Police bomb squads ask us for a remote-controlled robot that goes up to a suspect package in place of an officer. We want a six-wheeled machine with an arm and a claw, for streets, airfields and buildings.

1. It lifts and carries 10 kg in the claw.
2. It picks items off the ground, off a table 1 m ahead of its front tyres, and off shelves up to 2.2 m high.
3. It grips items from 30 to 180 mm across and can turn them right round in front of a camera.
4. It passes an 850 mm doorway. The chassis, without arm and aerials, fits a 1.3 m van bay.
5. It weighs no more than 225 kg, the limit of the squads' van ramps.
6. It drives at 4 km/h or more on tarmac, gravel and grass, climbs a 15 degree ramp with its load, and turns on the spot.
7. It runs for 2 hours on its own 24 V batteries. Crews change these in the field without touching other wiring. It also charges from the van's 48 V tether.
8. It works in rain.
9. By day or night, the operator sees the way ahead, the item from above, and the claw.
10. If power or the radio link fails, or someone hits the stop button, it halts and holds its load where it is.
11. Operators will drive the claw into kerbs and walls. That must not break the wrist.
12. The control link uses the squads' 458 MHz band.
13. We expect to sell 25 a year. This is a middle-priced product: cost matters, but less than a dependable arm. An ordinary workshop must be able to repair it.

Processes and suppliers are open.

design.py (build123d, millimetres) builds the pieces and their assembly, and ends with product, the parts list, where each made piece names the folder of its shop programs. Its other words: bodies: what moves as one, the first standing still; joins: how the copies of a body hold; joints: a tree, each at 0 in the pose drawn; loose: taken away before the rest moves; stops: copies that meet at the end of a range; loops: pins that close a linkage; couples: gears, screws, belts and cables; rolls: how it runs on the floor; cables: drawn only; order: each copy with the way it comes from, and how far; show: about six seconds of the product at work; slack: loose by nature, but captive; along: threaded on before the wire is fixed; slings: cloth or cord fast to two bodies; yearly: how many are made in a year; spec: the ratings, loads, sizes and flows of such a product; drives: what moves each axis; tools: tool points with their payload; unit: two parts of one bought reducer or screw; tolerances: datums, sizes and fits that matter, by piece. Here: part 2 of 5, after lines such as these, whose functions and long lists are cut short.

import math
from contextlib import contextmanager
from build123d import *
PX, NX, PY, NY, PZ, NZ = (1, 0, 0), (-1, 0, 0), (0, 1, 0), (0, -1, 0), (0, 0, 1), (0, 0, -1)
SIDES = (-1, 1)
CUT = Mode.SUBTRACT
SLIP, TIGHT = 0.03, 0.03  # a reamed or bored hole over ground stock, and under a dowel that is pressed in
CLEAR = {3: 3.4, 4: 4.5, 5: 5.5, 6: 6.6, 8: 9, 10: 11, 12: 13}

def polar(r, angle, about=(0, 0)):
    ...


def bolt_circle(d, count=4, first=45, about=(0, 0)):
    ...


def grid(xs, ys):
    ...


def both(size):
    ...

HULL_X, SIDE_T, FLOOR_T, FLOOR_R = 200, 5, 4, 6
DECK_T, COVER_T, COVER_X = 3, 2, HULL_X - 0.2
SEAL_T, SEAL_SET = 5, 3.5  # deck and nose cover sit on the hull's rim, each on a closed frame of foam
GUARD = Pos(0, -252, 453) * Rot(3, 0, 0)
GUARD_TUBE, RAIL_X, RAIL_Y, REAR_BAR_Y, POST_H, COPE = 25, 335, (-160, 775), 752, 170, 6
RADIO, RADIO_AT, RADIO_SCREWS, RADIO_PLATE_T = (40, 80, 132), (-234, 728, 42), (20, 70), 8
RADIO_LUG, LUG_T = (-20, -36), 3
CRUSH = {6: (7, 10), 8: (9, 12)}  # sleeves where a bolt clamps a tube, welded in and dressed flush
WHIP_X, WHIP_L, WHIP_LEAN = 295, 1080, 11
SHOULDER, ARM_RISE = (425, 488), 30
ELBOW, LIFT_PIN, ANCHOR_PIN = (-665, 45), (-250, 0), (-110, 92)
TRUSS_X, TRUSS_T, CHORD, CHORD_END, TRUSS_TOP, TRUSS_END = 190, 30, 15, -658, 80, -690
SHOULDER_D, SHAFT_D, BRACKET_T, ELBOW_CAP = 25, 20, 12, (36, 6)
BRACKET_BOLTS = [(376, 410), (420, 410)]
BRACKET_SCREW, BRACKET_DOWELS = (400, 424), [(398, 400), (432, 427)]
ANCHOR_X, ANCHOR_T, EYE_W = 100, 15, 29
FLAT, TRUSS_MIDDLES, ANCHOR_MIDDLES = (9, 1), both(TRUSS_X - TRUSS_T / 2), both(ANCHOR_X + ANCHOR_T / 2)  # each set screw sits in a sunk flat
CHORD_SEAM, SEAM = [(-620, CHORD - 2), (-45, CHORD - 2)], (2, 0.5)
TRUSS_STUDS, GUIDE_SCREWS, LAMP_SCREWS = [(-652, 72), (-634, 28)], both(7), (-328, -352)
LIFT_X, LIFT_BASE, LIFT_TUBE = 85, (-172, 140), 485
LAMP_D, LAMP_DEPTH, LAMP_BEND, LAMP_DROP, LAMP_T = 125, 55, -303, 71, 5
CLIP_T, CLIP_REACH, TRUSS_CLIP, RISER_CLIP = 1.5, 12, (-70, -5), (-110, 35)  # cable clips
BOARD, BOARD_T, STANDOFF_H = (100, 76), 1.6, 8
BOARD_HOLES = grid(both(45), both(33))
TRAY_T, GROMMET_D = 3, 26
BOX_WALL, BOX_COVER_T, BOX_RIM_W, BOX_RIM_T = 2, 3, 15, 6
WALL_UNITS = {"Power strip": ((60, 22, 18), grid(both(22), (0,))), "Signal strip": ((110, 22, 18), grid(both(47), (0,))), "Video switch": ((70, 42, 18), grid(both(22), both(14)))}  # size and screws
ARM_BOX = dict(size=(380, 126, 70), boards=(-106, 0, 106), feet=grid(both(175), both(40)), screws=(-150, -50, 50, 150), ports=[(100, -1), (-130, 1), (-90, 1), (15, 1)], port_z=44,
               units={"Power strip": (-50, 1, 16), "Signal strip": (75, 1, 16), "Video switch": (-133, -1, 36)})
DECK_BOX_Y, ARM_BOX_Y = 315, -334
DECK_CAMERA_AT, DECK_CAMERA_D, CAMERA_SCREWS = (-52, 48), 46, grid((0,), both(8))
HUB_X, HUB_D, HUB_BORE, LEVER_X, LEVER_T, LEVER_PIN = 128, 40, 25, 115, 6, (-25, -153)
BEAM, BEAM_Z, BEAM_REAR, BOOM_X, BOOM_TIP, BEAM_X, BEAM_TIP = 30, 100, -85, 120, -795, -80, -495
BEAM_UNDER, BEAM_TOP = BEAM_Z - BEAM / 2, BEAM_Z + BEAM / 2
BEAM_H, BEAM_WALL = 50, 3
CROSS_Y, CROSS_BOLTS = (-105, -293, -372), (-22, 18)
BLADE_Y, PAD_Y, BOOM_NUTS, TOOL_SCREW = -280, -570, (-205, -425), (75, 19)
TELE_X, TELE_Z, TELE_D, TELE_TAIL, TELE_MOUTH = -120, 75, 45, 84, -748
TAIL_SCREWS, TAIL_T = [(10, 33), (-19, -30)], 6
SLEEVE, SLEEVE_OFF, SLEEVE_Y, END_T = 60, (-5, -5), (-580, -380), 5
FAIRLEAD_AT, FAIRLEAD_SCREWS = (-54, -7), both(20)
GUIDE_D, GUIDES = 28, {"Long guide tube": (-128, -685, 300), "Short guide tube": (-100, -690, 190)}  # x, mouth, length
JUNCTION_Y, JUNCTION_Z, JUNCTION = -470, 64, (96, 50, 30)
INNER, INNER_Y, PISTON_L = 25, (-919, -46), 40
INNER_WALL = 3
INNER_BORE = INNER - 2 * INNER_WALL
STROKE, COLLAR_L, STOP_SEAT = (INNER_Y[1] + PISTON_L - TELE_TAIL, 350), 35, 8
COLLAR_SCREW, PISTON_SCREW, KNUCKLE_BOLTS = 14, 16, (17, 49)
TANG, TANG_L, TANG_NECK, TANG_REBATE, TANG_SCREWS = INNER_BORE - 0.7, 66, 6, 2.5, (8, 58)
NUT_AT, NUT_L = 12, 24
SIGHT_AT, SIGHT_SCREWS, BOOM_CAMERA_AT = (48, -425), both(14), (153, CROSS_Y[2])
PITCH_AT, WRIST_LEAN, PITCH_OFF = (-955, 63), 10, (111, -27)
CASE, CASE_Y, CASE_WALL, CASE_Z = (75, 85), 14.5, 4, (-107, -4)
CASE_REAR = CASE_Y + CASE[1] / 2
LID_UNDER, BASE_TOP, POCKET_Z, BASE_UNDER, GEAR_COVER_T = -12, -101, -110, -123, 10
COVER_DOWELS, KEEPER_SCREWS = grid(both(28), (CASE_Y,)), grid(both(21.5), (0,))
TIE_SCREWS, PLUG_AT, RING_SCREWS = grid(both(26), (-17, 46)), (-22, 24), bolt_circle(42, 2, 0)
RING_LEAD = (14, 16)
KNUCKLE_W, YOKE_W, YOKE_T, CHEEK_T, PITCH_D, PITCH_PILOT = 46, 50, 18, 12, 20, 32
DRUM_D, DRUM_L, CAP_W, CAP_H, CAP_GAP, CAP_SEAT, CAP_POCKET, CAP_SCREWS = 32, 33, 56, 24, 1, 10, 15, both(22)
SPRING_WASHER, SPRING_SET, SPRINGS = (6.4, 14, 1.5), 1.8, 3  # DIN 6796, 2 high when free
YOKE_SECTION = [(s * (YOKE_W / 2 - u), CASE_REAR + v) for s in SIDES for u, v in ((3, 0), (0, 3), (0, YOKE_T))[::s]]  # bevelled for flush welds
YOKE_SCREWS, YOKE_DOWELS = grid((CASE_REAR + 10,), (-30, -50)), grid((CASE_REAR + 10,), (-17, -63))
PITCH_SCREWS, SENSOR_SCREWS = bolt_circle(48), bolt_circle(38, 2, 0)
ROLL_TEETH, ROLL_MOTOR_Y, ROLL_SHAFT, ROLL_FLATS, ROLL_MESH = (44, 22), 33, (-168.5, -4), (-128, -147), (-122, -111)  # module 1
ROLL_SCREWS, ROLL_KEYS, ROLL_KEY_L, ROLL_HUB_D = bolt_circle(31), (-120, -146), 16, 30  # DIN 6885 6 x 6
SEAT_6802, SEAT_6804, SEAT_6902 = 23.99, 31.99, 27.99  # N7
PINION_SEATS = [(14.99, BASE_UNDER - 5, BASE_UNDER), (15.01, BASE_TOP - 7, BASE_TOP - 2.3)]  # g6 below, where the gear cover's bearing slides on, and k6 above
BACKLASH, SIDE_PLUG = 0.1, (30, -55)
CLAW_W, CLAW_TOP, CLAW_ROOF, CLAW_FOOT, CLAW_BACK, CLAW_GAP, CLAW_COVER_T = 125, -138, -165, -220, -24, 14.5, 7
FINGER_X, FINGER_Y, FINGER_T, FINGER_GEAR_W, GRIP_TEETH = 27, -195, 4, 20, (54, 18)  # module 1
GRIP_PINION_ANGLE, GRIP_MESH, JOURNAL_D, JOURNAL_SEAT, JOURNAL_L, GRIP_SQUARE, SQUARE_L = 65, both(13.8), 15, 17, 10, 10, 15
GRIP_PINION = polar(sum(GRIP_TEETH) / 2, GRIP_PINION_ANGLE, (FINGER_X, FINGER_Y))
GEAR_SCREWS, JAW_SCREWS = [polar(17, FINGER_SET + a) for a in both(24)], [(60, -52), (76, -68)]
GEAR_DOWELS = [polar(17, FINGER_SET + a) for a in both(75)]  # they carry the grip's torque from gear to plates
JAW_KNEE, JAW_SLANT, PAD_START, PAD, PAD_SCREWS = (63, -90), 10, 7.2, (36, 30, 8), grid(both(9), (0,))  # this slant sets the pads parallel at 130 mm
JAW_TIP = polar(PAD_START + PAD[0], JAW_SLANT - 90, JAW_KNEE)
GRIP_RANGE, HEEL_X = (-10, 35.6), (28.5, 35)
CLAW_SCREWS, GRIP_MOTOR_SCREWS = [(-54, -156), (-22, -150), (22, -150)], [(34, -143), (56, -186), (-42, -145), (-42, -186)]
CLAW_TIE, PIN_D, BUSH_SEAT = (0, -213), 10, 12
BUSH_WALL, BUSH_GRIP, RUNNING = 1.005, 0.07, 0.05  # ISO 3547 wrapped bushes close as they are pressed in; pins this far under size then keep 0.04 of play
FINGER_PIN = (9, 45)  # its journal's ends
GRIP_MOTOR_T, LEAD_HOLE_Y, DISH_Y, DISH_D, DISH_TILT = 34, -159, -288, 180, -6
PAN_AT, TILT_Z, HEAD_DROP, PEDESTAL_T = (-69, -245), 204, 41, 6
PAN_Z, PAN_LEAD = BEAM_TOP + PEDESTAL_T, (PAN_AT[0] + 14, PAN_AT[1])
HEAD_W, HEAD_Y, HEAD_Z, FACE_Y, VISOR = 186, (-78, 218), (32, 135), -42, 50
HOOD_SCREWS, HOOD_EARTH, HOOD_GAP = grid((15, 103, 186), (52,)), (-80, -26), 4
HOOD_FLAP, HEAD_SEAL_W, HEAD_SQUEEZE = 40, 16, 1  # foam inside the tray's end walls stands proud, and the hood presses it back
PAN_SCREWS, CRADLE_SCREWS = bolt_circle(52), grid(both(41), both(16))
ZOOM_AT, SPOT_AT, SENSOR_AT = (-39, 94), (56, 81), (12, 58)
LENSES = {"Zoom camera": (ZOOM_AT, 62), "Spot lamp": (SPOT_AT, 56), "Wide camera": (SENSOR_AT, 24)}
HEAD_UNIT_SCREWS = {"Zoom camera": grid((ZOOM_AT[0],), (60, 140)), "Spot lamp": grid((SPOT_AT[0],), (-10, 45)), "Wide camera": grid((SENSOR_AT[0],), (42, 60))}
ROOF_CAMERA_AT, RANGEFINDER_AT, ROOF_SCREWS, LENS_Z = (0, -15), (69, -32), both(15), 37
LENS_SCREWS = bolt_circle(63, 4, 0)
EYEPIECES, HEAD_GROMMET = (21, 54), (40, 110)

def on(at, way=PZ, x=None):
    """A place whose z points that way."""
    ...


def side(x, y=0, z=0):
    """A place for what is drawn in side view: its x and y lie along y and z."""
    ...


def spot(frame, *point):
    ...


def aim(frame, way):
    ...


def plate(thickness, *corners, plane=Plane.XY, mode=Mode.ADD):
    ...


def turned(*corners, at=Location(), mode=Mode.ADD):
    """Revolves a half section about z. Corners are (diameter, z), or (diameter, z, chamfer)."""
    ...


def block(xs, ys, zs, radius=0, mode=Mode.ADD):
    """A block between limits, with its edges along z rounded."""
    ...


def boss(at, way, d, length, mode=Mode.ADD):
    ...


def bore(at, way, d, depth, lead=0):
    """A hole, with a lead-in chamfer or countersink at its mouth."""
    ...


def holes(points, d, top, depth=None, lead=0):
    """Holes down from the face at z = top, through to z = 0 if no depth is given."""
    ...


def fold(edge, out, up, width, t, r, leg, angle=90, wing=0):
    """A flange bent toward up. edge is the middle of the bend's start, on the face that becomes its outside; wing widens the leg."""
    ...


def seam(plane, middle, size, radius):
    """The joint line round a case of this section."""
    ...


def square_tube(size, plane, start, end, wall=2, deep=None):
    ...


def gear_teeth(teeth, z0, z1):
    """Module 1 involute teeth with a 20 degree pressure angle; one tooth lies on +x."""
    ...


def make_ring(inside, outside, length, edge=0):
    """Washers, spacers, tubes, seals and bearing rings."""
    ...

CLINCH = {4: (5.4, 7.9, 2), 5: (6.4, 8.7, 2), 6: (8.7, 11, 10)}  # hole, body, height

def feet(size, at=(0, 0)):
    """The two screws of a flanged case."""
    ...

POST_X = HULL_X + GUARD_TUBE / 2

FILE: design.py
def make_post_arm():
    with BuildPart() as piece:
        square_tube(GUARD_TUBE, Plane.YZ, -GUARD_TUBE, RAIL_X - POST_X - COPE)
        split(bisect_by=Plane((0, 0, 0), z_dir=(1, 0, 1)))
        bore((RAIL_X - POST_X, -GUARD_TUBE, 0), PY, GUARD_TUBE, 2 * GUARD_TUBE)
    return piece.part


def make_rear_bar():
    with BuildPart() as piece:
        square_tube(GUARD_TUBE, Plane.YZ, *both(RAIL_X - COPE))
        for x in both(RAIL_X):
            bore((x, -GUARD_TUBE, 0), PY, GUARD_TUBE, 2 * GUARD_TUBE)
        holes([(WHIP_X, 0)], CRUSH[8][1] + 0.2, GUARD_TUBE / 2, GUARD_TUBE)
    return piece.part


def make_rail_plug():
    with BuildPart() as piece:
        turned((0, -12), (GUARD_TUBE - 3.9, -12, 1), (GUARD_TUBE - 3.9, 0), (GUARD_TUBE, 0), (GUARD_TUBE, 4, 2), (0, 4))
    return piece.part


def make_stay():
    seat = [spot(GUARD, 0, REAR_BAR_Y + y, -GUARD_TUBE / 2)[1:] for y in (12, -12)]
    with BuildPart() as piece:
        plate(SIDE_T, (358, 393, 6), (444, 393, 10), *seat, (428, 427, 10), (358, 427, 6))
        holes(BRACKET_BOLTS, CLEAR[10], SIDE_T)
    return piece.part


def make_radio_bracket():
    foot = REAR_BAR_Y - RADIO_AT[1]
    with BuildPart() as piece:
        plate(RADIO_PLATE_T, (foot + 11, GUARD_TUBE / 2 - RADIO_AT[2]), (foot + 11, 85, 4), (-14, 85, 4), (RADIO_LUG[0] - 10, RADIO_LUG[1] - 10, 4), (RADIO_LUG[0] + 12, RADIO_LUG[1] - 10, 4), (foot - 18, GUARD_TUBE / 2 - RADIO_AT[2]))
        holes(grid((0,), RADIO_SCREWS), CLEAR[4], RADIO_PLATE_T)
        holes([RADIO_LUG], 5, RADIO_PLATE_T)
    return piece.part


def make_radio():
    w, d, h = RADIO
    with BuildPart() as piece:
        block((-w, 0), both(d / 2), (0, h), 4)
        seam(Plane.YZ.offset(5 - w), (0, h / 2), (d, h), 1)
        plate(LUG_T, (4 - d / 2, 1), (4 - d / 2, RADIO_LUG[1] - 12, 4), (0, RADIO_LUG[1] - 12, 4), (0, 1), plane=Plane.YZ.offset(-LUG_T))
        bore((0, *RADIO_LUG), NX, CLEAR[5], LUG_T)
        for z in (94, 101):
            boss((-w, 0, z), NX, 4.5, 1.2)
        turned((0, 0), (17, 0), (17, -40), (12, -44), (12, -54), (0, -54), at=Pos(-w / 2 - 4, -6, 0))
        holes([(-w / 2, 0)], 8, h, 10)
        for z in RADIO_SCREWS:
            bore((0, 0, z), NX, 4, 10)
    return piece.part


def make_short_aerial():
    with BuildPart() as piece:
        turned((0, -8), (8, -8), (8, 0), (14, 0), (14, 30), (11, 32), (11, 70), (5, 82), (5, 235), (8, 237), (8, 272, 2), (0, 272))
    return piece.part


def make_whip_aerial():
    with BuildPart() as piece:
        turned((0, -38), (8, -38, 0.6), (8, 0), (22, 0), (22, 26, 4), (0, 26))
        turned((0, 0), (12, 0), (12, 70), (4, 80), (2.5, WHIP_L), (0, WHIP_L), at=Pos(0, 0, 20) * Rot(-WHIP_LEAN, 0, 0))
    return piece.part


# ---------------------------------------------------------------- lower arm

def make_shoulder_bracket():
    y, z = SHOULDER
    with BuildPart() as piece:
        plate(BRACKET_T, (358, 392, 6), (y + 15, 392, 6), (y + 26, z - 30, 20), (y + 26, z + 26, 20), (y - 22, z + 26, 20), (y - 34, 440, 12), (358, 428, 6))
        holes([SHOULDER], 32, BRACKET_T, lead=0.5)
        holes([BRACKET_SCREW], 8, BRACKET_T)
        holes(BRACKET_DOWELS, 6 - TIGHT, BRACKET_T)
        holes(BRACKET_BOLTS, CLEAR[10], BRACKET_T)
    return piece.part


def make_bush(shaft, seat, length, flange, thick):
    """A flanged bush: pressed in 0.08 tight, it keeps about half of its 0.12 of play."""
    with BuildPart() as piece:
        turned((shaft + 0.12, -length, 0.5), (seat + 0.08, -length, 0.5), (seat + 0.08, 0), (flange, 0), (flange, thick, 0.5), (shaft + 0.12, thick, 0.5))
    return piece.part


def make_truss():
    middle, lift = TRUSS_T / 2, LIFT_PIN[0]
    with BuildPart() as piece:
        plate(TRUSS_T, (22, -22, 20), (22, 22, 20), (-40, 22, 10), (-262, TRUSS_TOP, 5), (-402, TRUSS_TOP, 5), (-622, 32, 5), (-622, 66, 3), (-640, 84, 3), (TRUSS_END, 84, 3), (TRUSS_END, 20, 3),
              (CHORD_END, 20, 5), (CHORD_END, -CHORD, 2), (lift - 35, -CHORD, 10), (lift - 18, -21, 10), (lift + 18, -21, 10), (lift + 35, -CHORD, 10), (-50, -CHORD, 10), (-30, -22, 10))
        for window in ([(-100, CHORD + 2), (-243, 54), (-243, CHORD + 2)], [(-265, CHORD + 2), (-265, 54), (-375, 54), (-375, CHORD + 2)], [(-397, CHORD + 2), (-397, 56), (-590, CHORD + 2)]):
            plate(TRUSS_T, *[(*corner, 5) for corner in window], mode=CUT)  # round window corners
        with BuildSketch(Plane.XY, Plane.XY.offset(TRUSS_T - SEAM[1])):  # the seam along the lower chord
            SlotCenterPoint((Vector(CHORD_SEAM[0]) + Vector(CHORD_SEAM[1])) / 2, CHORD_SEAM[1], SEAM[0])
        extrude(amount=SEAM[1], mode=CUT)
        holes([(0, 0)], SHOULDER_D + SLIP, TRUSS_T, lead=0.5)
        holes([LIFT_PIN, ELBOW], SHAFT_D + SLIP, TRUSS_T, lead=0.5)
        holes([*TRUSS_STUDS, TRUSS_CLIP], 6, TRUSS_T)
        bore((TRUSS_END, 70, middle), PX, 13, 22)  # socket for a tool post
        bore((TRUSS_END, ELBOW[1], middle), PX, 8, 20)
        bore((0, 22, middle), NY, 8, 14)
        for y in both(ARM_BOX["feet"][1][1]):
            bore((ARM_BOX_Y + y, TRUSS_TOP, middle), NY, 5, 17)
        for y in LAMP_SCREWS:
            bore((y, -CHORD, middle), PY, 5, 17)
        for z in GUIDE_SCREWS:
            bore((CHORD_END, z, middle), PX, 4, 13)
    return piece.part


def make_anchor_plate():
    with BuildPart() as piece:
        plate(ANCHOR_T, (24, -24, 22), (24, 14, 22), (ANCHOR_PIN[0], ANCHOR_PIN[1] + 26, 22), (LIFT_PIN[0] - 21, 12, 18), (LIFT_PIN[0] - 21, -21, 18))
        plate(ANCHOR_T, (-30, 2, 9), (ANCHOR_PIN[0], 66, 9), (-215, 2, 9), mode=CUT)
        holes([(0, 0)], SHOULDER_D + SLIP, ANCHOR_T, lead=0.5)
        holes([LIFT_PIN, ANCHOR_PIN], SHAFT_D + SLIP, ANCHOR_T, lead=0.5)
        bore((24, 0, ANCHOR_T / 2), NX, 8, 16)
    return piece.part


def make_shaft(half, d=SHAFT_D, flats=()):
    """Ground shafting, tapped M8 at both ends."""
    width, depth = FLAT
    with BuildPart() as piece:
        turned((0, -half), (d, -half, 1), (d, half, 1), (0, half))
        for s in SIDES:
            bore((0, 0, s * half), (0, 0, -s), 8, 22)
        for angle in flats:
            with Locations([Rot(0, 0, angle) * Pos(d / 2, 0, z) for z in flats[angle]]):
                Box(2 * depth, d, width, mode=CUT)
    return piece.part


def make_elbow_cap():
    d, thick = ELBOW_CAP
    with BuildPart() as piece:
        turned((0, 0), (d, 0, 0.5), (d, thick, 1.5), (0, thick))
        holes([(0, 0)], CLEAR[8], thick, lead=4.5)
    return piece.part


def make_cable_guide():
    with BuildPart() as piece:
        block((-15, 23), (-52, 13), (0, 3), 2)
        holes(grid((0,), GUIDE_SCREWS), CLEAR[4], 3)
        holes([(4, -28)], 14, 3)
        holes(grid((-8, 16), (-45,)), 4, 3)
    return piece.part


def jack_eye(way):
    """An eye on the origin, with its neck that way."""
    turned((0, 0), (32, 0, 3), (32, EYE_W, 3), (0, EYE_W), at=side(-EYE_W / 2))
    boss((0, 0, 0), way, 20, 26)
    bore((-EYE_W / 2, 0, 0), PX, SHAFT_D + 0.1, EYE_W, 0.5)


def make_lift_jack():
    """Screw jack with its motor beside the tube."""
    with BuildPart() as piece:
        jack_eye(PY)
        plate(48, (-30, -30, 20), (82, -30, 28), (82, 30, 28), (-30, 30, 20), plane=Plane.XZ.offset(-70))
        turned((0, 0), (58, 0), (58, 125, 4), (0, 125), at=on((52, 70, 0), PY))
        turned((0, 70), (40, 70), (40, LIFT_TUBE, 2), (0, LIFT_TUBE), at=on((0, 0, 0), PY))
        bore((0, LIFT_TUBE, 0), NY, 25.1, LIFT_TUBE - 76)
    return piece.part


def make_jack_rod(d, length):
    with BuildPart() as piece:
        jack_eye(NY)
        boss((0, -18, 0), NY, d, length - 18)
    return piece.part


def make_pancake_motor():
    """The pressed steel motor can on the side of a worm gearbox."""
    with BuildPart() as piece:
        turned((0, 0), (56, 0), (74, 8), (92, 9), (92, 13), (72, 14), (66, 22), (62, 36, 5), (20, 36), (18, 41), (0, 41))
        for x, y in bolt_circle(83):
            boss((x, y, 6), PZ, 6, 10)
    return piece.part


def make_elbow_jack():
    with BuildPart() as piece:
        jack_eye(PY)
        block(both(27), (22, 92), (-26, 54), 3)
        seam(Plane.YZ.offset(20), (57, 14), (70, 80), 1)
        for x, z in grid((-20, 14), (-19, 47)):
            turned((0, 0), (7, 0), (7, 2, 0.8), (0, 2), at=on((x, 22, z), NY))
        bore((0, 92, 0), NY, 20.1, 56)
    return piece.part


def unit_seat(box, name):
    """Where a terminal strip or switch lies on the inside of a wall."""
    x, s, z = box["units"][name]
    return on((x, s * (box["size"][1] / 2 - BOX_WALL), z), (0, -s, 0), PX)


def cover_screws(box):
    x, y = (size / 2 - BOX_WALL - BOX_RIM_W / 2 for size in box["size"][:2])
    return grid(box["screws"], both(y)) + grid(both(x), (0,))


def make_box_tray(box):
    """Floor and long walls, with every cable entry. The ends and the rim are welded on all round."""
    (w, d, h), bend = box["size"], BOX_WALL + 2
    with BuildPart() as piece:
        block(both(w / 2 - BOX_WALL), both(d / 2 - bend), (0, BOX_WALL))
        for s in SIDES:
            fold((0, s * (d / 2 - bend), 0), (0, s, 0), PZ, w - 2 * BOX_WALL, BOX_WALL, 2, h - BOX_COVER_T - bend)
        for x, s in box["ports"]:
            bore((x, s * d / 2, box["port_z"]), (0, -s, 0), GROMMET_D, BOX_WALL)
        for name in box["units"]:
            for at in WALL_UNITS[name][1]:
                bore(spot(unit_seat(box, name), *at), aim(unit_seat(box, name), NZ), CLEAR[4], BOX_WALL)
        holes(box["feet"], CLEAR[5], BOX_WALL)
        holes([(at + x, y) for at in box["boards"] for x, y in BOARD_HOLES], 4.2, BOX_WALL)
    return piece.part


def make_box_end(box, screws=()):
    _, d, h = box["size"]
    with BuildPart() as piece:
        plate(BOX_WALL, (-d / 2, 0, BOX_WALL + 2), (d / 2, 0, BOX_WALL + 2), (d / 2, h - BOX_COVER_T), (-d / 2, h - BOX_COVER_T))
        holes(screws, CLEAR[4], BOX_WALL)
    return piece.part


def make_box_frame(box, thick, hole):
    """The rim inside the walls, and the gasket on it. Notches let a driver reach the feet."""
    x, y = (size / 2 - BOX_WALL for size in box["size"][:2])
    with BuildPart() as piece:
        block(both(x), both(y), (0, thick))
        block(both(x - BOX_RIM_W), both(y - BOX_RIM_W), (0, thick), 2, CUT)
        holes(box["feet"], 11, thick)
        holes(cover_screws(box), hole, thick)
    return piece.part


def make_box_cover(box, camera=False):
    """It sits on the walls, and squeezes the foam by a third."""
    w, d, _ = box["size"]
    with BuildPart() as piece:
        block(both(w / 2), both(d / 2), (0, BOX_COVER_T), 2)
        holes(cover_screws(box) + [(DECK_CAMERA_AT[0] + x, DECK_CAMERA_AT[1] + y) for x, y in CAMERA_SCREWS] * camera, CLEAR[4], BOX_COVER_T)
    return piece.part


def make_wall_unit(name):
    (length, high, deep), screws = WALL_UNITS[name]
    with BuildPart() as piece:
        block(both(length / 2), both(high / 2), (0, deep), 2)
        for at in screws:
            bore((*at, 0), PZ, 4, 10)
    return piece.part


def make_blind_standoff():
    with BuildPart() as piece:
        boss((0, 0, 0), PZ, 4.28, STANDOFF_H)
        holes([(0, 0)], 3, STANDOFF_H, 6)
    return piece.part


def make_deck_camera():
    d, axis = DECK_CAMERA_D, DECK_CAMERA_D / 2 + 4
    with BuildPart() as piece:
        turned((0, 5), (18, 5), (26, 0), (d, 0, 2), (d, 40, 4), (0, 40), at=on((0, -20, axis), PY))
        block(both(10), both(15), (0, axis), 3)
        for at in CAMERA_SCREWS:
            bore((*at, 0), PZ, 4, 10)
    return piece.part


def make_relay_board():
    with BuildPart() as piece:
        block(both(BOARD[0] / 2), both(BOARD[1] / 2), (0, BOARD_T))
        holes(BOARD_HOLES, 3.2, BOARD_T)
    return piece.part


LAMP_FOLD = 90 - ARM_RISE
LAMP_SEAT = Pos(0, 0, -2 * LAMP_T) * Rot(-LAMP_FOLD, 0, 0) * on((0, LAMP_DROP, LAMP_T), NZ, PX)


def make_lamp_bracket():
    with BuildPart() as piece:
        block(both(14), (-60, 0), (-LAMP_T, 0))
        fold((0, 0, 0), PY, NZ, 28, LAMP_T, LAMP_T, LAMP_DROP + 15, LAMP_FOLD)
        holes([(0, y - LAMP_BEND) for y in LAMP_SCREWS], CLEAR[5], 0, LAMP_T)
        bore(LAMP_SEAT.position, aim(LAMP_SEAT, NZ), CLEAR[8], LAMP_T)
    return piece.part


def make_work_lamp():
    with BuildPart() as piece:
        with BuildSketch(Plane.XZ):
            with BuildLine():
                rim = LAMP_D / 2 - 2
                Polyline((14, 16), (0, 16), (0, 0), (20, 0))
                ThreePointArc((20, 0), (48, 20), (rim, LAMP_DEPTH - 5))
                Line((rim, LAMP_DEPTH - 5), (rim - 3, LAMP_DEPTH - 5))
                ThreePointArc((rim - 3, LAMP_DEPTH - 5), (42, 27), (14, 16))
            make_face()
        revolve(axis=Axis.Z)
        bore((0, 0, 0), PZ, 8, 14)
    return piece.part


def make_lamp_bulb():
    with BuildPart() as piece:
        turned((0, 0), (16, 0), (16, 26), (27, 28), (27, 41, 2), (12, 41), (12, 37), (0, 37))
    return piece.part


# ---------------------------------------------------------------- forearm and telescope

RISER = [(-88, BEAM_UNDER), (-290, BEAM_UNDER), (-290, BEAM_UNDER - 14, 4)]
DEEP_RISER = [(-48, BEAM_TOP - BEAM_H, 20), (-290, BEAM_TOP - BEAM_H), (-290, BEAM_TOP - BEAM_H - 22, 4)]
LEVER = [(LEVER_PIN[0] - 22, LEVER_PIN[1] - 18, 18), (LEVER_PIN[0] + 17, LEVER_PIN[1] - 22, 18)]


def make_cheek(lever, riser):
    """The plates on the elbow hub: a lever down to the jacks, a riser up to a beam, or both."""
    corners = [(30, 20, 24), *([(0, 38, 24), (-30, 20, 24)] if not riser else RISER if lever else DEEP_RISER)]
    corners += [(-34, -26, 30)] * (lever and riser) + (LEVER if lever else [(-6, -33, 24)]) + [(30, -20, 24)]
    with BuildPart() as piece:
        plate(LEVER_T, *corners)
        holes([(0, 0)], HUB_D + 0.2, LEVER_T)
        if lever:
            holes([LEVER_PIN], SHAFT_D + 0.4, LEVER_T)
        else:
            holes([RISER_CLIP], 6, LEVER_T)
    return piece.part


def make_beam():
    with BuildPart() as piece:
        square_tube(BEAM, Plane.ZX, BEAM_TIP, BEAM_REAR, BEAM_WALL, BEAM_H)
    return piece.part


def make_boom():
    with BuildPart() as piece:
        square_tube(BEAM, Plane.ZX, BOOM_TIP, BEAM_REAR)
        bore((0, BOOM_TIP + 22, BEAM / 2), NZ, CLEAR[8], BEAM)
        bore((BEAM / 2, BOOM_TIP + 22, 0), NX, CLEAR[8], BEAM)
        holes(grid((0,), BOOM_NUTS), 11, BEAM / 2, 2)
    return piece.part


def make_cross_tube():
    with BuildPart() as piece:
        square_tube(BEAM, Plane.YZ, BEAM_X + BEAM / 2, BOOM_X - BEAM / 2)
        holes(grid(CROSS_BOLTS, (0,)), CRUSH[6][1] + 0.2, BEAM / 2, BEAM)
    return piece.part


def make_tool_blade():
    with BuildPart() as piece:
        plate(LEVER_T, (50, BEAM_UNDER + 5, 2), (46, 186, 3), (-48, 164, 3), (-48, BEAM_UNDER + 5, 2))
        holes([(-34, 152)], CLEAR[6], LEVER_T)
    return piece.part


def make_tool_bracket():
    """An angle for the sight of a tool, from its bolt."""
    with BuildPart() as piece:
        plate(3, (-22, -14, 3), (18, -14), (18, 90), (-8, 90, 3), (-8, 26, 6), (-22, 10, 6))
        fold((18, 38, 0), PX, PZ, 104, 3, 3, 22)
        holes([(0, 0)], CLEAR[6], 3)
        bore((24, *TOOL_SCREW), NX, CLEAR[6], 3)
    return piece.part


def make_rivet_nut(d, hole, length, flange, thick):
    with BuildPart() as piece:
        turned((d, -length), (hole, -length), (hole, 0), (flange, 0), (flange, thick, 0.5), (d, thick))
    return piece.part


def make_boom_pad():
    with BuildPart() as piece:
        with BuildSketch(Plane.ZX):
            RectangleRounded(BEAM + 8, BEAM + 8, 6)
            RectangleRounded(BEAM, BEAM, 3, mode=CUT)
        extrude(amount=42, both=True)
    return piece.part


def make_outer_tube():
    """z runs back from its mouth."""
    with BuildPart() as piece:
        turned((TELE_D - 5, 0), (TELE_D, 0), (TELE_D, TELE_TAIL - TELE_MOUTH), (TELE_D - 5, TELE_TAIL - TELE_MOUTH))
        bore((TELE_D / 2, 0, COLLAR_SCREW), NX, CLEAR[4], TELE_D)
    return piece.part


def make_tail_plate():
    with BuildPart() as piece:
        block(both(29), (-40, 43), (0, TAIL_T), 2)
        holes([(0, 0)], TELE_D + 0.2, TAIL_T)
        holes(TAIL_SCREWS, CLEAR[6], TAIL_T)
    return piece.part


def make_sleeve():
    with BuildPart() as piece:
        square_tube(SLEEVE, Plane.ZX, *SLEEVE_Y)
        for y, _ in feet(JUNCTION, (JUNCTION_Y, 0)):
            bore((-SLEEVE / 2, y, JUNCTION_Z - TELE_Z - SLEEVE_OFF[1]), PX, 6, 2)
    return piece.part


def make_sleeve_end(front=False):
    with BuildPart() as piece:
        with BuildSketch():
            with Locations(SLEEVE_OFF):
                RectangleRounded(SLEEVE, SLEEVE, 3)
            if front:
                with Locations(FAIRLEAD_AT):
                    Circle(27)
        extrude(amount=END_T)
        holes([(0, 0)], TELE_D + 0.2, END_T)
        if front:
            holes([FAIRLEAD_AT], 26, END_T)
            holes([(FAIRLEAD_AT[0] + x, FAIRLEAD_AT[1]) for x in FAIRLEAD_SCREWS], 4, END_T)
    return piece.part


def make_fairlead():
    with BuildPart() as piece:
        with BuildSketch():
            Circle(28)
            Circle(8, mode=CUT)
            with Locations((0, 9)):
                SlotOverall(18, 7, rotation=90, mode=CUT)
        extrude(amount=6)
        holes(grid(FAIRLEAD_SCREWS, (0,)), CLEAR[4], 6)
    return piece.part


def make_guide_cap():
    with BuildPart() as piece:
        turned((14, -12, 1), (GUIDE_D - 2.2, -12, 1), (GUIDE_D - 2.2, 0), (GUIDE_D - 0.2, 0), (GUIDE_D - 0.2, 24, 3), (14, 24, 1))
    return piece.part


def make_collar():
    """The square bore keeps the inner tube from twisting."""
    with BuildPart() as piece:
        turned((25, -10), (48, -10, 1), (48, 0), (TELE_D - 5.3, 0), (TELE_D - 5.3, COLLAR_L, 1), (25, COLLAR_L))
        block(both(INNER / 2 + 0.15), both(INNER / 2 + 0.15), (-10, COLLAR_L), 2, CUT)
        for s in SIDES:
            bore((s * 20, 0, COLLAR_SCREW), (-s, 0, 0), 4, 9)
    return piece.part


def make_piston():
    """The lead nut lies between a shoulder and a DIN 472 circlip."""
    clip = NUT_AT + NUT_L
    with BuildPart() as piece:
        turned((13, -30), (INNER_BORE - 0.4, -30, 1), (INNER_BORE - 0.4, 0), (33.7, 0, 0.5), (33.7, STOP_SEAT), (TELE_D - 5.4, STOP_SEAT, 0.5), (TELE_D - 5.4, PISTON_L, 1),
               (22, PISTON_L, 0.5), (22, clip + 1.1), (23, clip + 1.1), (23, clip), (22, clip), (22, NUT_AT), (13, NUT_AT))
        for s in SIDES:
            bore((s * 11, 0, -PISTON_SCREW), (-s, 0, 0), 4, 6)
        bore((0, 20, NUT_AT + NUT_L / 2), NY, 5, 11)
    return piece.part

def make_inner_tube():
    with BuildPart() as piece:
        square_tube(INNER, Plane.ZX, *INNER_Y, INNER_WALL)
        bore((INNER / 2, INNER_Y[1] - PISTON_SCREW, 0), NX, CLEAR[4], INNER)
        for y in KNUCKLE_BOLTS:
            bore((0, INNER_Y[0] + y, INNER / 2), NZ, CLEAR[6], INNER)
        for y in TANG_SCREWS:
            bore((INNER / 2, INNER_Y[0] + y, 0), NX, CLEAR[5], INNER_WALL)
    return piece.part


def make_telescope_gearbox():
    """z points forward from its mounting face."""
    with BuildPart() as piece:
        block(both(28), (-39, 42), (-72, 0), 3)
        plate(16, (-14, -72), (14, -72), (12, -100, 10), (-12, -100, 10), plane=Plane.YZ.offset(-28))
        bore((-28, 0, -88), PX, 10, 16)
        for y, z in ((22, -14), (22, -56)):
            boss((-28, y, z), NX, 9, 3)
        for x in (-20, -8, 4):  # cast ribs on the top and the side
            block((x, x + 3), (42, 43.5), (-68, -4))
        for y in (-22, -6):
            block((-29.5, -28), (y, y + 3), (-68, -4))
        holes([(0, 0)], 24.1, 0, 40)
        holes(TAIL_SCREWS, 6, 0, 16)
    return piece.part


def make_lead_screw():
    with BuildPart() as piece:
        turned((0, -40), (24, -40), (24, 0), (12, 0), (12, 490, 1), (0, 490))
    return piece.part


def make_pedestal():
    (x, y), front, rear = PAN_AT, CROSS_Y[1] - 15, CROSS_Y[0] + 15
    with BuildPart() as piece:
        plate(PEDESTAL_T, (x - 37, front, 8), (32, front, 5), (32, rear, 5), (-40, rear, 5), (x - 37, y + 36, 20))
        holes(grid(CROSS_BOLTS, CROSS_Y[:2]), CLEAR[6], PEDESTAL_T)
        for u, v in PAN_SCREWS:
            bore((x + u, y + v, 0), PZ, CLEAR[6], PEDESTAL_T, 3.45)
        holes([PAN_LEAD], 14, PEDESTAL_T)
    return piece.part


def make_sight_bracket():
    x, y = BOOM_CAMERA_AT
    with BuildPart() as piece:
        plate(PEDESTAL_T, (-36, y + 15, 4), (-36, y - 15, 4), (20, y - 82, 6), (78, y - 82, 4), (78, y - 15, 4), (x + 14, y - 15, 4), (x + 14, y + 15, 4))
        holes([(x + u, y + v) for u, v in CAMERA_SCREWS], CLEAR[4], PEDESTAL_T)
        holes(grid(CROSS_BOLTS, (y,)), CLEAR[6], PEDESTAL_T)
        holes([(SIGHT_AT[0], SIGHT_AT[1] + v) for v in SIGHT_SCREWS], CLEAR[6], PEDESTAL_T)
    return piece.part


def make_boom_camera():
    """It aims along the outer flank of the boom, clear of the wrist."""
    with BuildPart() as piece:
        block(both(14), (-14, 32), (0, 28), 2)
        turned((0, 0), (22, 0), (22, 14, 1), (16, 14), (14, 10), (0, 10), at=on((0, -14, 15), NY))
        for at in CAMERA_SCREWS:
            bore((*at, 0), PZ, 4, 10)
    return piece.part


def make_sight_camera():
    """It watches the wrist and the claw."""
    with BuildPart() as piece:
        block(both(30), both(32), (-70, 0), 4)
        turned((0, 0), (40, 0), (40, 16, 1), (32, 16), (30, 10), (0, 10), at=on((0, -32, -38), NY))
        holes(grid((0,), SIGHT_SCREWS), 6, 0, 12)
    return piece.part


def make_tool_plug():
    with BuildPart() as piece:
        turned((0, 0), (10, 0), (15, -14), (15, -40), (18, -41), (18, -56), (15, -57), (15, -70), (0, -70))
        holes([(0, 0)], 5, 0, 30)
    return piece.part


# ---------------------------------------------------------------- wrist

def make_knuckle():
    """Drawn in side view about the pitch axis; it is one half of the slip clutch. Four screws draw its tang against two walls of the inner tube; rebates clear the tube's round corners."""
    mouth, axis, wall, half, ear = INNER_Y[0] - PITCH_AT[0], TELE_Z - PITCH_AT[1], INNER_BORE / 2, KNUCKLE_W / 2, CAP_W / 2
    root, end, low, high = mouth - TANG_NECK, mouth + TANG_L, axis - wall, axis - wall + TANG
    with BuildPart() as piece:
        plate(KNUCKLE_W, (-22, -ear, 21), (20, -ear, 4), (26, -14, 10), (26, low, 8.5), (end, low, 2), (end, high, 2), (26, high, 8.5), (19, ear, 4), (-22, ear, 21), plane=Plane.XY.offset(-half))
        for zs in ((-half, wall - TANG), (wall, half)):
            block((root, end), both(ear), zs, mode=CUT)
        with BuildSketch(Plane.XY.offset(wall - TANG), Plane.XY.offset(wall - TANG_REBATE)):
            with Locations((root, low + TANG_REBATE - 10), (root, high - TANG_REBATE + 10)):
                RectangleRounded(2 * TANG_L, 20, 8.5, align=(Align.MIN, Align.CENTER))
        extrude(amount=TANG_REBATE, mode=CUT)
        block((-CAP_H, 0), both(ear), (half - DRUM_L, half), mode=CUT)
        holes([(0, 0)], DRUM_D, half, DRUM_L)
        bore((0, 0, -half), PZ, PITCH_D, KNUCKLE_W - DRUM_L, 0.5)
        for y in CAP_SCREWS:
            bore((0, y, half - DRUM_L / 2), PX, 6, 18)
        for y in KNUCKLE_BOLTS:
            bore((mouth + y, low, 0), PY, 6, TANG)
        holes([(mouth + y, axis) for y in TANG_SCREWS], 5, wall, TANG)
    return piece.part


def make_clutch_cap():
    ear = CAP_W / 2
    with BuildPart() as piece:
        plate(DRUM_L - 1, (-CAP_GAP, -ear), (-CAP_GAP, ear), (-14, ear, 4), (-CAP_H, 12, 10), (-CAP_H, -12, 10), (-14, -ear, 4), plane=Plane.XY.offset((1 - DRUM_L) / 2))
        holes([(0, 0)], DRUM_D, DRUM_L / 2, DRUM_L)
        with BuildSketch(Plane.YZ.offset(-CAP_H)):
            with Locations([(y + s * ear / 2, 0) for s, y in zip(SIDES, CAP_SCREWS)]):
                SlotCenterToCenter(ear, CAP_POCKET)
        extrude(amount=CAP_H - CAP_SEAT, mode=CUT)
        for y in CAP_SCREWS:
            bore((0, y, 0), NX, CLEAR[6], CAP_SEAT)
    return piece.part


def make_clutch_drum():
    with BuildPart() as piece:
        turned((0, 0), (DRUM_D, 0, 0.5), (DRUM_D, DRUM_L, 0.5), (0, DRUM_L))
        holes([(0, 0)], PITCH_D, DRUM_L, lead=0.5)
        block((0, PITCH_D / 2 + 2.8), both(3), (0, DRUM_L), mode=CUT)  # DIN 6885 6 x 6
    return piece.part


def make_spring_washer():
    """As it is pressed."""
    inside, outside, thick = SPRING_WASHER
    with BuildPart() as piece:
        turned((inside, SPRING_SET - thick), (outside - 1, 0), (outside, 0), (outside, thick), (inside + 1, SPRING_SET), (inside, SPRING_SET), at=Pos(0, 0, -SPRING_SET / 2))
    return piece.part


def make_pitch_pin():
    """A k5 seat for the 6902 bearing, a flange, and the end that is pressed into the knuckle."""
    with BuildPart() as piece:
        turned((0, 0), (15.01, 0, 0.5), (15.01, 8), (18, 8), (18, 8.5), (24, 8.5), (24, 10), (PITCH_D + 0.06, 10), (PITCH_D + 0.06, 23, 0.5), (0, 23))
    return piece.part


def make_wrist_case():
    with BuildPart() as piece:
        with BuildSketch(Plane.XY.offset(CASE_Z[0])):
            RectangleRounded(*CASE, 2)
            Rectangle(CASE[0] - 2 * CASE_WALL, CASE[1] - 2 * CASE_WALL, mode=CUT)
        extrude(amount=CASE_Z[1] - CASE_Z[0])
        bore((-CASE[0] / 2, SIDE_PLUG[0] - CASE_Y, SIDE_PLUG[1]), PX, 25, CASE_WALL)  # reaches the motor's plug
    return piece.part


def make_side_plug():
    with BuildPart() as piece:
        turned((0, 0), (22, 0), (22, -9), (24, -9), (25.8, -CASE_WALL), (25, -CASE_WALL), (25, 0), (44, 0), (44, 8, 2), (8, 8), (6, 10), (0, 10))
    return piece.part


def case_block(zs, inset=0):
    block(both(CASE[0] / 2 - inset), (CASE_REAR - CASE[1] + inset, CASE_REAR - inset), zs, 2)


def make_wrist_lid():
    with BuildPart() as piece:
        case_block((CASE_Z[1], 0))
        case_block((LID_UNDER, CASE_Z[1]), CASE_WALL + 0.15)
        bore((0, 0, LID_UNDER), PZ, SEAT_6804, 7, 0.5)
        bore((0, 0, LID_UNDER), PZ, 26, -LID_UNDER)
        holes(TIE_SCREWS, CLEAR[5], 0, -LID_UNDER)
        holes([PLUG_AT], 12, 0, -LID_UNDER)
        holes(RING_SCREWS, 3, 0, -LID_UNDER)
        holes([RING_LEAD], 4, 0, -LID_UNDER)
    return piece.part


def make_wrist_base():
    motor, web = (0, ROLL_MOTOR_Y), BASE_TOP - POCKET_Z
    with BuildPart() as piece:
        case_block((BASE_UNDER, CASE_Z[0]))
        case_block((CASE_Z[0], BASE_TOP), CASE_WALL + 0.15)
        with BuildSketch(Plane.XY.offset(BASE_UNDER)):
            Circle(24.5)
            with Locations(motor):
                Circle(20)
        extrude(amount=POCKET_Z - BASE_UNDER, mode=CUT)
        holes([(0, 0)], SEAT_6804, BASE_TOP, 7, 0.5)
        holes([(0, 0)], 28, BASE_TOP, web)
        holes([motor], SEAT_6802, BASE_TOP, 7, 0.5)  # the pinion's upper bearing, and over it the motor's pilot
        holes([motor], 21, BASE_TOP, web)
        for x, y in ROLL_SCREWS:
            bore((x, y + ROLL_MOTOR_Y, POCKET_Z), PZ, CLEAR[3], web, 1.7)
        holes(KEEPER_SCREWS, 4, BASE_TOP, web)
        holes(TIE_SCREWS, 5, BASE_TOP, BASE_TOP - BASE_UNDER)
        holes(COVER_DOWELS, 4 - TIGHT, BASE_TOP, BASE_TOP - BASE_UNDER)
    return piece.part


def make_bearing_keeper():
    """It shuts in the lower bearing's outer ring, and so takes a push on the claw."""
    half = [(14.5, 0), (14.5, 8, 1), (27, 8, 3), (27, -8, 3), (12, -21, 3)]
    with BuildPart() as piece:
        plate(3, *half, *[(-c[0], *c[1:]) for c in reversed(half)])
        holes([(0, 0)], 29, 3)
        holes(KEEPER_SCREWS, CLEAR[4], 3)
    return piece.part


def make_gear_cover():
    motor = (0, ROLL_MOTOR_Y)
    with BuildPart() as piece:
        case_block((0, GEAR_COVER_T))
        holes([(0, 0)], ROLL_HUB_D + 0.6, GEAR_COVER_T)
        holes([motor], SEAT_6802, GEAR_COVER_T, 5, 0.5)  # the pinion's lower bearing
        holes([motor], 21, GEAR_COVER_T, 6.5)
        holes(TIE_SCREWS, CLEAR[5], GEAR_COVER_T)
        holes(COVER_DOWELS, 4 + SLIP, GEAR_COVER_T)
    return piece.part


def make_yoke():
    with BuildPart() as piece:
        plate(60, *YOKE_SECTION, plane=Plane.ZX.offset(-70))
        holes(YOKE_SCREWS, 8, YOKE_W / 2, YOKE_W)
        holes(YOKE_DOWELS, 6 - TIGHT, YOKE_W / 2, YOKE_W)  # reamed right through, so that both cheeks line up
    return piece.part


def wrist_cheek(r):
    y, z = PITCH_OFF
    plate(CHEEK_T, (CASE_REAR + 0.5, -71, 2), (CASE_REAR + 22, -71, 8), (y + r, z - r + 4, r - 4), (y + r, z + r, r - 4), (y - 12, z + r, 20), (CASE_REAR + 0.5, -9, 2))
    holes(YOKE_SCREWS, CLEAR[8], CHEEK_T)
    holes(YOKE_DOWELS, 6 + SLIP, CHEEK_T)


def make_bearing_cheek():
    with BuildPart() as piece:
        wrist_cheek(26)
        holes([PITCH_OFF], SEAT_6902, CHEEK_T, 7, 0.5)
        holes([PITCH_OFF], 23, CHEEK_T)
        holes([(PITCH_OFF[0] + x, PITCH_OFF[1] + y) for x, y in SENSOR_SCREWS], 3, CHEEK_T)
    return piece.part


def make_motor_cheek():
    with BuildPart() as piece:
        wrist_cheek(34)
        holes([PITCH_OFF], PITCH_PILOT, CHEEK_T, lead=0.5)
        for x, y in PITCH_SCREWS:
            bore((PITCH_OFF[0] + x, PITCH_OFF[1] + y, 0), PZ, CLEAR[5], CHEEK_T, 2.95)
    return piece.part


def make_pitch_gearmotor():
    with BuildPart() as piece:
        turned((0, -3), (PITCH_PILOT - 0.05, -3), (PITCH_PILOT - 0.05, 0), (60, 0, 1), (60, 54, 3), (44, 54), (44, 161), (42, 161), (42, 175, 4), (0, 175))
        bore((0, 0, -3), PZ, 25.1, 28)
        for x, y in PITCH_SCREWS:
            bore((x, y, 0), PZ, 5, 12)
    return piece.part


def make_pitch_sensor():
    """Reads a magnet on the pitch pin; its plug points down."""
    with BuildPart() as piece:
        turned((0, 0), (48, 0), (48, 3), (30, 3), (30, 17, 2), (0, 17))
        turned((0, 0), (12, 0), (12, 16), (8, 24), (0, 24), at=on((0, -12, 10), NY))
        holes(SENSOR_SCREWS, CLEAR[3], 3)
    return piece.part


def make_pitch_output():
    shoulder = (KNUCKLE_W - YOKE_W) / 2 - CHEEK_T
    with BuildPart() as piece:
        turned((0, shoulder - 32), (PITCH_D - 0.02, shoulder - 32, 0.5), (PITCH_D - 0.02, shoulder), (25, shoulder), (25, 25), (0, 25))
        block((0, PITCH_D / 2 + 2.5), both(2.99), (shoulder - 31, shoulder - 1))
    return piece.part


def make_roll_shaft():
    """Keys carry the torque. Bearing, gear and claw are stacked between two DIN 471 circlips; set screws in the sunk flats take out the play."""
    low, high = ROLL_SHAFT
    grooves = [corner for z in (CLAW_ROOF - 1.3, BASE_TOP) for corner in ((20, z), (19, z), (19, z + 1.3), (20, z + 1.3))]
    with BuildPart() as piece:
        turned((8, low), (20, low, 0.5), *grooves, (20, high, 0.5), (8, high))
        for z in ROLL_FLATS:
            block(both(10), (9, 11), (z - 3.5, z + 3.5), mode=CUT)
        with BuildSketch(Plane.XZ.offset(6.5)):
            with Locations(grid((0,), ROLL_KEYS)):
                SlotOverall(ROLL_KEY_L, 6, rotation=90)
        extrude(amount=4, mode=CUT)
        bore((0, -10, LEAD_HOLE_Y), PY, 5, 8)
    return piece.part


def make_roll_gear():
    top = BASE_TOP - 7
    with BuildPart() as piece:
        gear_teeth(ROLL_TEETH[0], *ROLL_MESH)
        turned((0, CLAW_TOP), (ROLL_HUB_D, CLAW_TOP, 0.5), (ROLL_HUB_D, ROLL_MESH[1]), (23, ROLL_MESH[1]), (23, top), (0, top))
        bore((0, 0, CLAW_TOP), PZ, 20.1, top - CLAW_TOP, 0.5)
        block((0, 12.8), both(3.02), (CLAW_TOP, top), mode=CUT)
        bore((-ROLL_HUB_D / 2, 0, ROLL_FLATS[0]), PX, 5, 7)
    return piece.part


def make_roll_pinion():
    """It runs between two 6802 bearings, so the motor's shaft only turns it."""
    (slip, foot, lower), (tight, upper, top) = PINION_SEATS
    with BuildPart() as piece:
        gear_teeth(ROLL_TEETH[1], *ROLL_MESH)
        turned((0, foot), (slip, foot, 0.5), (slip, lower), (17.5, lower), (17.5, upper), (tight, upper), (tight, top, 0.5), (0, top))
        holes([(0, 0)], 8, top, 30, 0.5)
        block((0, 5.4), both(1.52), (foot, top), mode=CUT)  # DIN 6885 3 x 3
    return piece.part


def make_roll_gearmotor():
    with BuildPart() as piece:
        turned((0, -1), (21, -1), (21, -2), (23.95, -2), (23.95, 0), (37, 0), (37, 36), (35, 36), (35, 72), (30, 72), (30, 87, 2), (0, 87))
        turned((0, -2), (8.05, -2), (8.05, 10), (20.1, 10), (20.1, 14), (0, 14), mode=CUT)
        for x, y in ROLL_SCREWS:
            bore((x, y, 0), PZ, 3, 9)
    return piece.part


def make_roll_motor_shaft():
    """With its key, and the last planet carrier behind the gearbox's bearing."""
    with BuildPart() as piece:
        turned((0, -22), (7.97, -22, 0.5), (7.97, 10), (20, 10), (20, 14), (0, 14))
        block((2, 5.2), both(1.48), (-21, -3))
    return piece.part


def make_grip_motor_shaft():
    """The gearbox's hollow output."""
    with BuildPart() as piece:
        boss((0, 0, 3), PZ, JOURNAL_SEAT, 16)
        Box(GRIP_SQUARE, GRIP_SQUARE, 40, rotation=(0, 0, 45), mode=CUT)
    return piece.part


def make_slip_ring():
    with BuildPart() as piece:
        turned((0, 0), (35, 0), (35, 5), (42, 5), (42, 16, 1), (0, 16))
        with BuildSketch():
            SlotOverall(50, 12)
            with Locations(RING_LEAD):
                Circle(6)
        extrude(amount=2)
        bore((0, 0, 0), PZ, 8, 11)
        holes(RING_SCREWS, CLEAR[3], 2)
        holes(RING_SCREWS, 6.5, 16, 14)
    return piece.part


def make_wrist_plug():
    with BuildPart() as piece:
        turned((0, -12), (12, -12), (12, 0), (18, 0), (18, 38), (15, 40), (18, 42), (18, 47), (15, 48), (11, 72), (0, 72))
    return piece.part


# ---------------------------------------------------------------- claw

FINGER_PINS = grid(both(FINGER_X), (FINGER_Y,))


def make_claw_body():
    with BuildPart() as piece:
        block(both(CLAW_W / 2), (CLAW_FOOT, CLAW_TOP), (CLAW_BACK, CLAW_GAP), 3)
        with BuildSketch(Plane.XY.offset(-CLAW_GAP)):
            with Locations((0, CLAW_ROOF)):
                Rectangle(2 * CLAW_W, CLAW_W, align=(Align.CENTER, Align.MAX))
            with Locations(GRIP_PINION):
                Circle(11)
        extrude(amount=2 * CLAW_GAP, mode=CUT)
        holes([GRIP_PINION], JOURNAL_SEAT, -CLAW_GAP, -CLAW_GAP - CLAW_BACK, 0.5)
        holes(FINGER_PINS, PIN_D - TIGHT, -CLAW_GAP, -CLAW_GAP - CLAW_BACK, 0.5)
        holes(CLAW_SCREWS, 5, CLAW_GAP, 16)
        holes([CLAW_TIE], 4, -CLAW_GAP, -CLAW_GAP - CLAW_BACK)
        bore((0, CLAW_TOP, 0), NY, 20 + SLIP, CLAW_TOP - CLAW_ROOF, 0.5)
        block(both(3.02), (CLAW_ROOF, CLAW_TOP), (0, 12.8), mode=CUT)
        bore((0, ROLL_FLATS[1], CLAW_BACK), PZ, 6, 16)
        holes([(0, LEAD_HOLE_Y)], 5.5, CLAW_GAP, 3)
    return piece.part


def make_claw_cover():
    with BuildPart() as piece:
        block(both(CLAW_W / 2), (CLAW_FOOT, CLAW_TOP), (0, CLAW_COVER_T), 3)
        holes(FINGER_PINS, PIN_D, CLAW_COVER_T)
        holes([GRIP_PINION], JOURNAL_SEAT, CLAW_COVER_T, lead=0.5)
        holes(CLAW_SCREWS, CLEAR[5], CLAW_COVER_T, lead=2.95)
        holes([CLAW_TIE], CLEAR[4], CLAW_COVER_T, lead=2.25)
        holes(GRIP_MOTOR_SCREWS, 4, CLAW_COVER_T)
        holes([(0, LEAD_HOLE_Y)], 7, CLAW_COVER_T)
    return piece.part


def make_finger_pin():
    """Its foot is pressed into the claw's body."""
    foot, length = FINGER_PIN
    with BuildPart() as piece:
        turned((0, 0), (PIN_D, 0, 1), (PIN_D, foot), (PIN_D - RUNNING, foot), (PIN_D - RUNNING, length, 1), (0, length))
    return piece.part


def make_wrapped_bush(seat, length):
    return make_ring(seat + BUSH_GRIP - 2 * BUSH_WALL, seat + BUSH_GRIP, length, 0.3)


def make_finger_gear():
    half = FINGER_GEAR_W / 2
    with BuildPart() as piece:
        gear_teeth(GRIP_TEETH[0], -half, half)
        holes([(0, 0)], BUSH_SEAT, half, FINGER_GEAR_W, 0.5)
        holes(GEAR_SCREWS, 4, half, FINGER_GEAR_W)
        holes(GEAR_DOWELS, 5 - TIGHT, half, FINGER_GEAR_W)
    return piece.part


def make_grip_pinion():
    """Cut on its shaft, which runs in a bush on each side of the teeth and ends in a square for the gearbox."""
    end, flat = GRIP_MESH[1] + JOURNAL_L, GRIP_SQUARE / 2 - 0.05
    with BuildPart() as piece:
        gear_teeth(GRIP_TEETH[1], *GRIP_MESH)
        turned((0, -end), (JOURNAL_D - RUNNING, -end, 0.5), (JOURNAL_D - RUNNING, end + SQUARE_L, 1), (0, end + SQUARE_L))
        with BuildSketch(Plane.XY.offset(end)):
            Circle(JOURNAL_D)
            Rectangle(2 * flat, 2 * flat, rotation=45, mode=CUT)
        extrude(amount=SQUARE_L, mode=CUT)
    return piece.part


def make_finger_plate(sunk_on_top):
    """Its heel lies flat against the claw's roof when the claw is fully open."""
    roof = CLAW_ROOF - FINGER_Y
    heel = [(*spot(Rot(0, 0, GRIP_RANGE[0]), x, y)[:2], r) for x, y, r in ((38, -3, 4), (HEEL_X[1], roof, 1), (HEEL_X[0], roof, 1), (21, 18, 2))]
    with BuildPart() as piece:
        plate(FINGER_T, (-14, 18, 8), (-14, -23, 8), (12, -26, 6), (15, -55, 4), (70, -84, 4), (90, -66, 4), *heel, (12, 18, 8))
        holes([(0, 0)], 10.5, FINGER_T)
        holes(GEAR_DOWELS, 5 + SLIP, FINGER_T)
        holes(JAW_SCREWS, CLEAR[5], FINGER_T)
        for x, y in GEAR_SCREWS:
            bore((x, y, FINGER_T * sunk_on_top), NZ if sunk_on_top else PZ, CLEAR[4], FINGER_T, 2.25)
    return piece.part


PAD_SEAT = Pos(*polar(PAD_START + PAD[0] / 2, JAW_SLANT - 90, JAW_KNEE)) * Rot(0, 0, JAW_SLANT) * on((0, 0, 0), NX, NY)


def make_jaw():
    seat = Pos(0, 0, FINGER_GEAR_W / 2) * PAD_SEAT
    with BuildPart() as piece:
        plate(FINGER_GEAR_W, (46, -52, 5), (JAW_KNEE[0], -78, 8), JAW_KNEE, JAW_TIP, (88, -127, 5), (100, -100, 30), (94, -72, 16), (61, -40, 5))
        holes(JAW_SCREWS, CLEAR[5], FINGER_GEAR_W)
        for at in PAD_SCREWS:
            bore(spot(seat, *at), aim(seat, NZ), 4, 14)
    return piece.part


def make_jaw_pad():
    """Rubber on a 2 mm steel back, right down to the jaw's tip. Its two V grooves keep a pipe from swinging."""
    length, width, high = PAD
    with BuildPart() as piece:
        block(both(length / 2), both(width / 2), (0, high))
        for x, _ in PAD_SCREWS:
            plate(width, (x - 8, high), (x, high - 3), (x + 8, high), plane=Plane.XZ.offset(-width / 2), mode=CUT)
        holes(PAD_SCREWS, CLEAR[4], high)
        holes(PAD_SCREWS, 8.5, high, high - 2)
    return piece.part


def make_grip_gearmotor():
    top, foot = CLAW_TOP - 1, -192
    with BuildPart() as piece:
        block((16, 62), (foot, top), (0, GRIP_MOTOR_T), 2)
        block((-8, 16), (foot, top), (0, GRIP_MOTOR_T + 2), 2)
        block((-36, -8), (foot + 4, top - 4), (0, GRIP_MOTOR_T - 4))
        block((-48, -36), (foot, top), (0, GRIP_MOTOR_T), 2)
        bore((*GRIP_PINION, 0), PZ, JOURNAL_SEAT + 0.1, 19)  # the cover's bush is its pilot
        holes(GRIP_MOTOR_SCREWS, CLEAR[4], GRIP_MOTOR_T)
    return piece.part


def make_dish():
    rim = DISH_D / 2
    with BuildPart() as piece:
        with BuildSketch(Plane.XZ):
            with BuildLine():
                ThreePointArc((0, 16), (45, 13), (rim - 5, 3))
                Polyline((rim - 5, 3), (rim, 3), (rim, -3), (rim - 1, -3), (rim - 1, 2), (rim - 5, 2))
                ThreePointArc((rim - 5, 2), (45, 12), (0, 15))
                Line((0, 15), (0, 16))
            make_face()
        revolve(axis=Axis.Z)
    return piece.part


# ---------------------------------------------------------------- head

def make_head_hood():
    (front, rear), (foot, top), edge = HEAD_Y, HEAD_Z, HEAD_W / 2 - COVER_T - 2
    with BuildPart() as piece:
        block(both(edge), HEAD_Y, (top - COVER_T, top))
        for s in SIDES:
            fold((s * edge, (front + rear) / 2, top), (s, 0, 0), NZ, rear - front, COVER_T, 2, top - foot - HOOD_GAP - COVER_T - 2)
        fold((0, rear, top), PY, NZ, 2 * edge - 2, COVER_T, 2, HOOD_FLAP, wing=4)  # it sheds rain past the tray's rear wall
        plate(HEAD_W, (front, top - VISOR), (front, foot), (FACE_Y, foot), plane=Plane.YZ.offset(-HEAD_W / 2), mode=CUT)
        for y, z in HOOD_SCREWS:
            bore((HEAD_W / 2, y, z), NX, CLEAR[4], HEAD_W)
        for x, y in (ROOF_CAMERA_AT, RANGEFINDER_AT):
            holes([(x, y + v) for v in ROOF_SCREWS], CLEAR[4], top, COVER_T)
            holes([(x, y + 4)], 10, top, COVER_T)
        holes([HOOD_EARTH], CLEAR[4], top, COVER_T)
    return piece.part


def make_head_tray():
    (foot, top), bend = HEAD_Z, TRAY_T + 4
    edge, span = HEAD_W / 2 - COVER_T - bend, (FACE_Y + bend, HEAD_Y[1] - bend)
    with BuildPart() as piece:
        block(both(edge), span, (foot, foot + TRAY_T))
        for s, y in zip(SIDES, span):
            fold((0, y, foot), (0, s, 0), PZ, 2 * edge - 2, TRAY_T, 4, top - foot - bend - 3.5, wing=7)
            fold((s * edge, sum(span) / 2, foot), (s, 0, 0), PZ, span[1] - span[0] - 20, TRAY_T, 4, 21)
            for v, z in HOOD_SCREWS:
                bore((s * (edge + bend), v, z), (-s, 0, 0), CLINCH[4][0], TRAY_T)
        with BuildSketch(Plane.XZ.offset(-FACE_Y)):
            with Locations(ZOOM_AT):
                Circle(32)
            with Locations(SPOT_AT):
                Circle(29)
            with Locations(SENSOR_AT):
                RectangleRounded(26, 26, 1.5)
        extrude(amount=-TRAY_T, mode=CUT)
        holes(CRADLE_SCREWS, CLEAR[5], foot + TRAY_T, TRAY_T)
        holes([p for points in HEAD_UNIT_SCREWS.values() for p in points], CLEAR[4], foot + TRAY_T, TRAY_T)
        holes([HEAD_GROMMET], GROMMET_D, foot + TRAY_T, TRAY_T)
    return piece.part


def make_head_gasket(face=False):
    """It seals an end wall of the tray to the hood. The one behind the face also grips the three lenses."""
    x, top = HEAD_W / 2 - COVER_T + HEAD_SQUEEZE, HEAD_Z[1] - COVER_T + HEAD_SQUEEZE
    bend, foot = TRAY_T + 4, HEAD_Z[0]
    edge = HEAD_W / 2 - COVER_T - bend - 1
    half = [(edge, foot + bend), (edge, foot), (x, foot), (x, top, 3)]
    with BuildPart() as piece:
        plate(SEAL_T, *half, *[(-c[0], *c[1:]) for c in reversed(half)])
        if face:
            for at, d in LENSES.values():
                holes([at], d - HEAD_SQUEEZE, SEAL_T)
        else:
            block(both(x - HEAD_SEAL_W), (foot, top - HEAD_SEAL_W), (0, SEAL_T), 3, CUT)
    return piece.part


def make_head_unit(name, width, rear):
    """A camera or lamp on its foot, behind its window in the head."""
    ((x, z), lens), floor = LENSES[name], HEAD_Z[0] + TRAY_T
    with BuildPart() as piece:
        turned((0, 6), (lens - 8, 6), (lens - 4, 0), (lens, 0), (lens, 50), (0, 50), at=on((x, FACE_Y + TRAY_T + 1, z), PY))
        block((x - width / 2, x + width / 2), (FACE_Y + 50, rear), (z - width / 2, z + width / 2), 2)
        block((x - 8, x + 8), (HEAD_UNIT_SCREWS[name][0][1] - 8, rear - 3), (floor, z))
        for u, v in HEAD_UNIT_SCREWS[name]:
            bore((u, v, floor), PZ, 4, 10)
    return piece.part


def make_roof_camera():
    with BuildPart() as piece:
        block(both(44), both(38), (0, 2 * LENS_Z), 2)
        boss((-44, 20, 52), NX, 14, 2)
        bore((0, -38, LENS_Z), PY, 46, 8)
        for y in ROOF_SCREWS:
            bore((0, y, 0), PZ, 4, 10)
        for x, z in LENS_SCREWS:
            bore((x, -38, LENS_Z + z), PY, 3, 9)
    return piece.part


def make_lens_ring():
    with BuildPart() as piece:
        turned((48, 0), (72, 0, 0.5), (72, 20, 1.5), (54, 20, 1), (54, 14), (48, 14))
        holes(LENS_SCREWS, CLEAR[3], 20)
    return piece.part


def make_rangefinder():
    with BuildPart() as piece:
        plate(80, (-23, 0, 10), (23, 0, 10), (23, 82, 10), (-23, 82, 10), plane=Plane.XZ.offset(-40))
        chamfer(piece.faces().sort_by(Axis.Y)[0].edges(), 2)
        for z in EYEPIECES:
            bore((0, -40, z), PY, 25, 6, 1.5)
        bore((-6, -40, 74), PY, 6, 4)
        seam(Plane.XZ.offset(8), (0, 41), (46, 82), 9)
        for x in both(5):
            block((x - 3, x + 3), (16, 32), (82, 83.5), 2)  # its two keys
        for y in ROOF_SCREWS:
            bore((0, y, 0), PZ, 4, 10)
    return piece.part
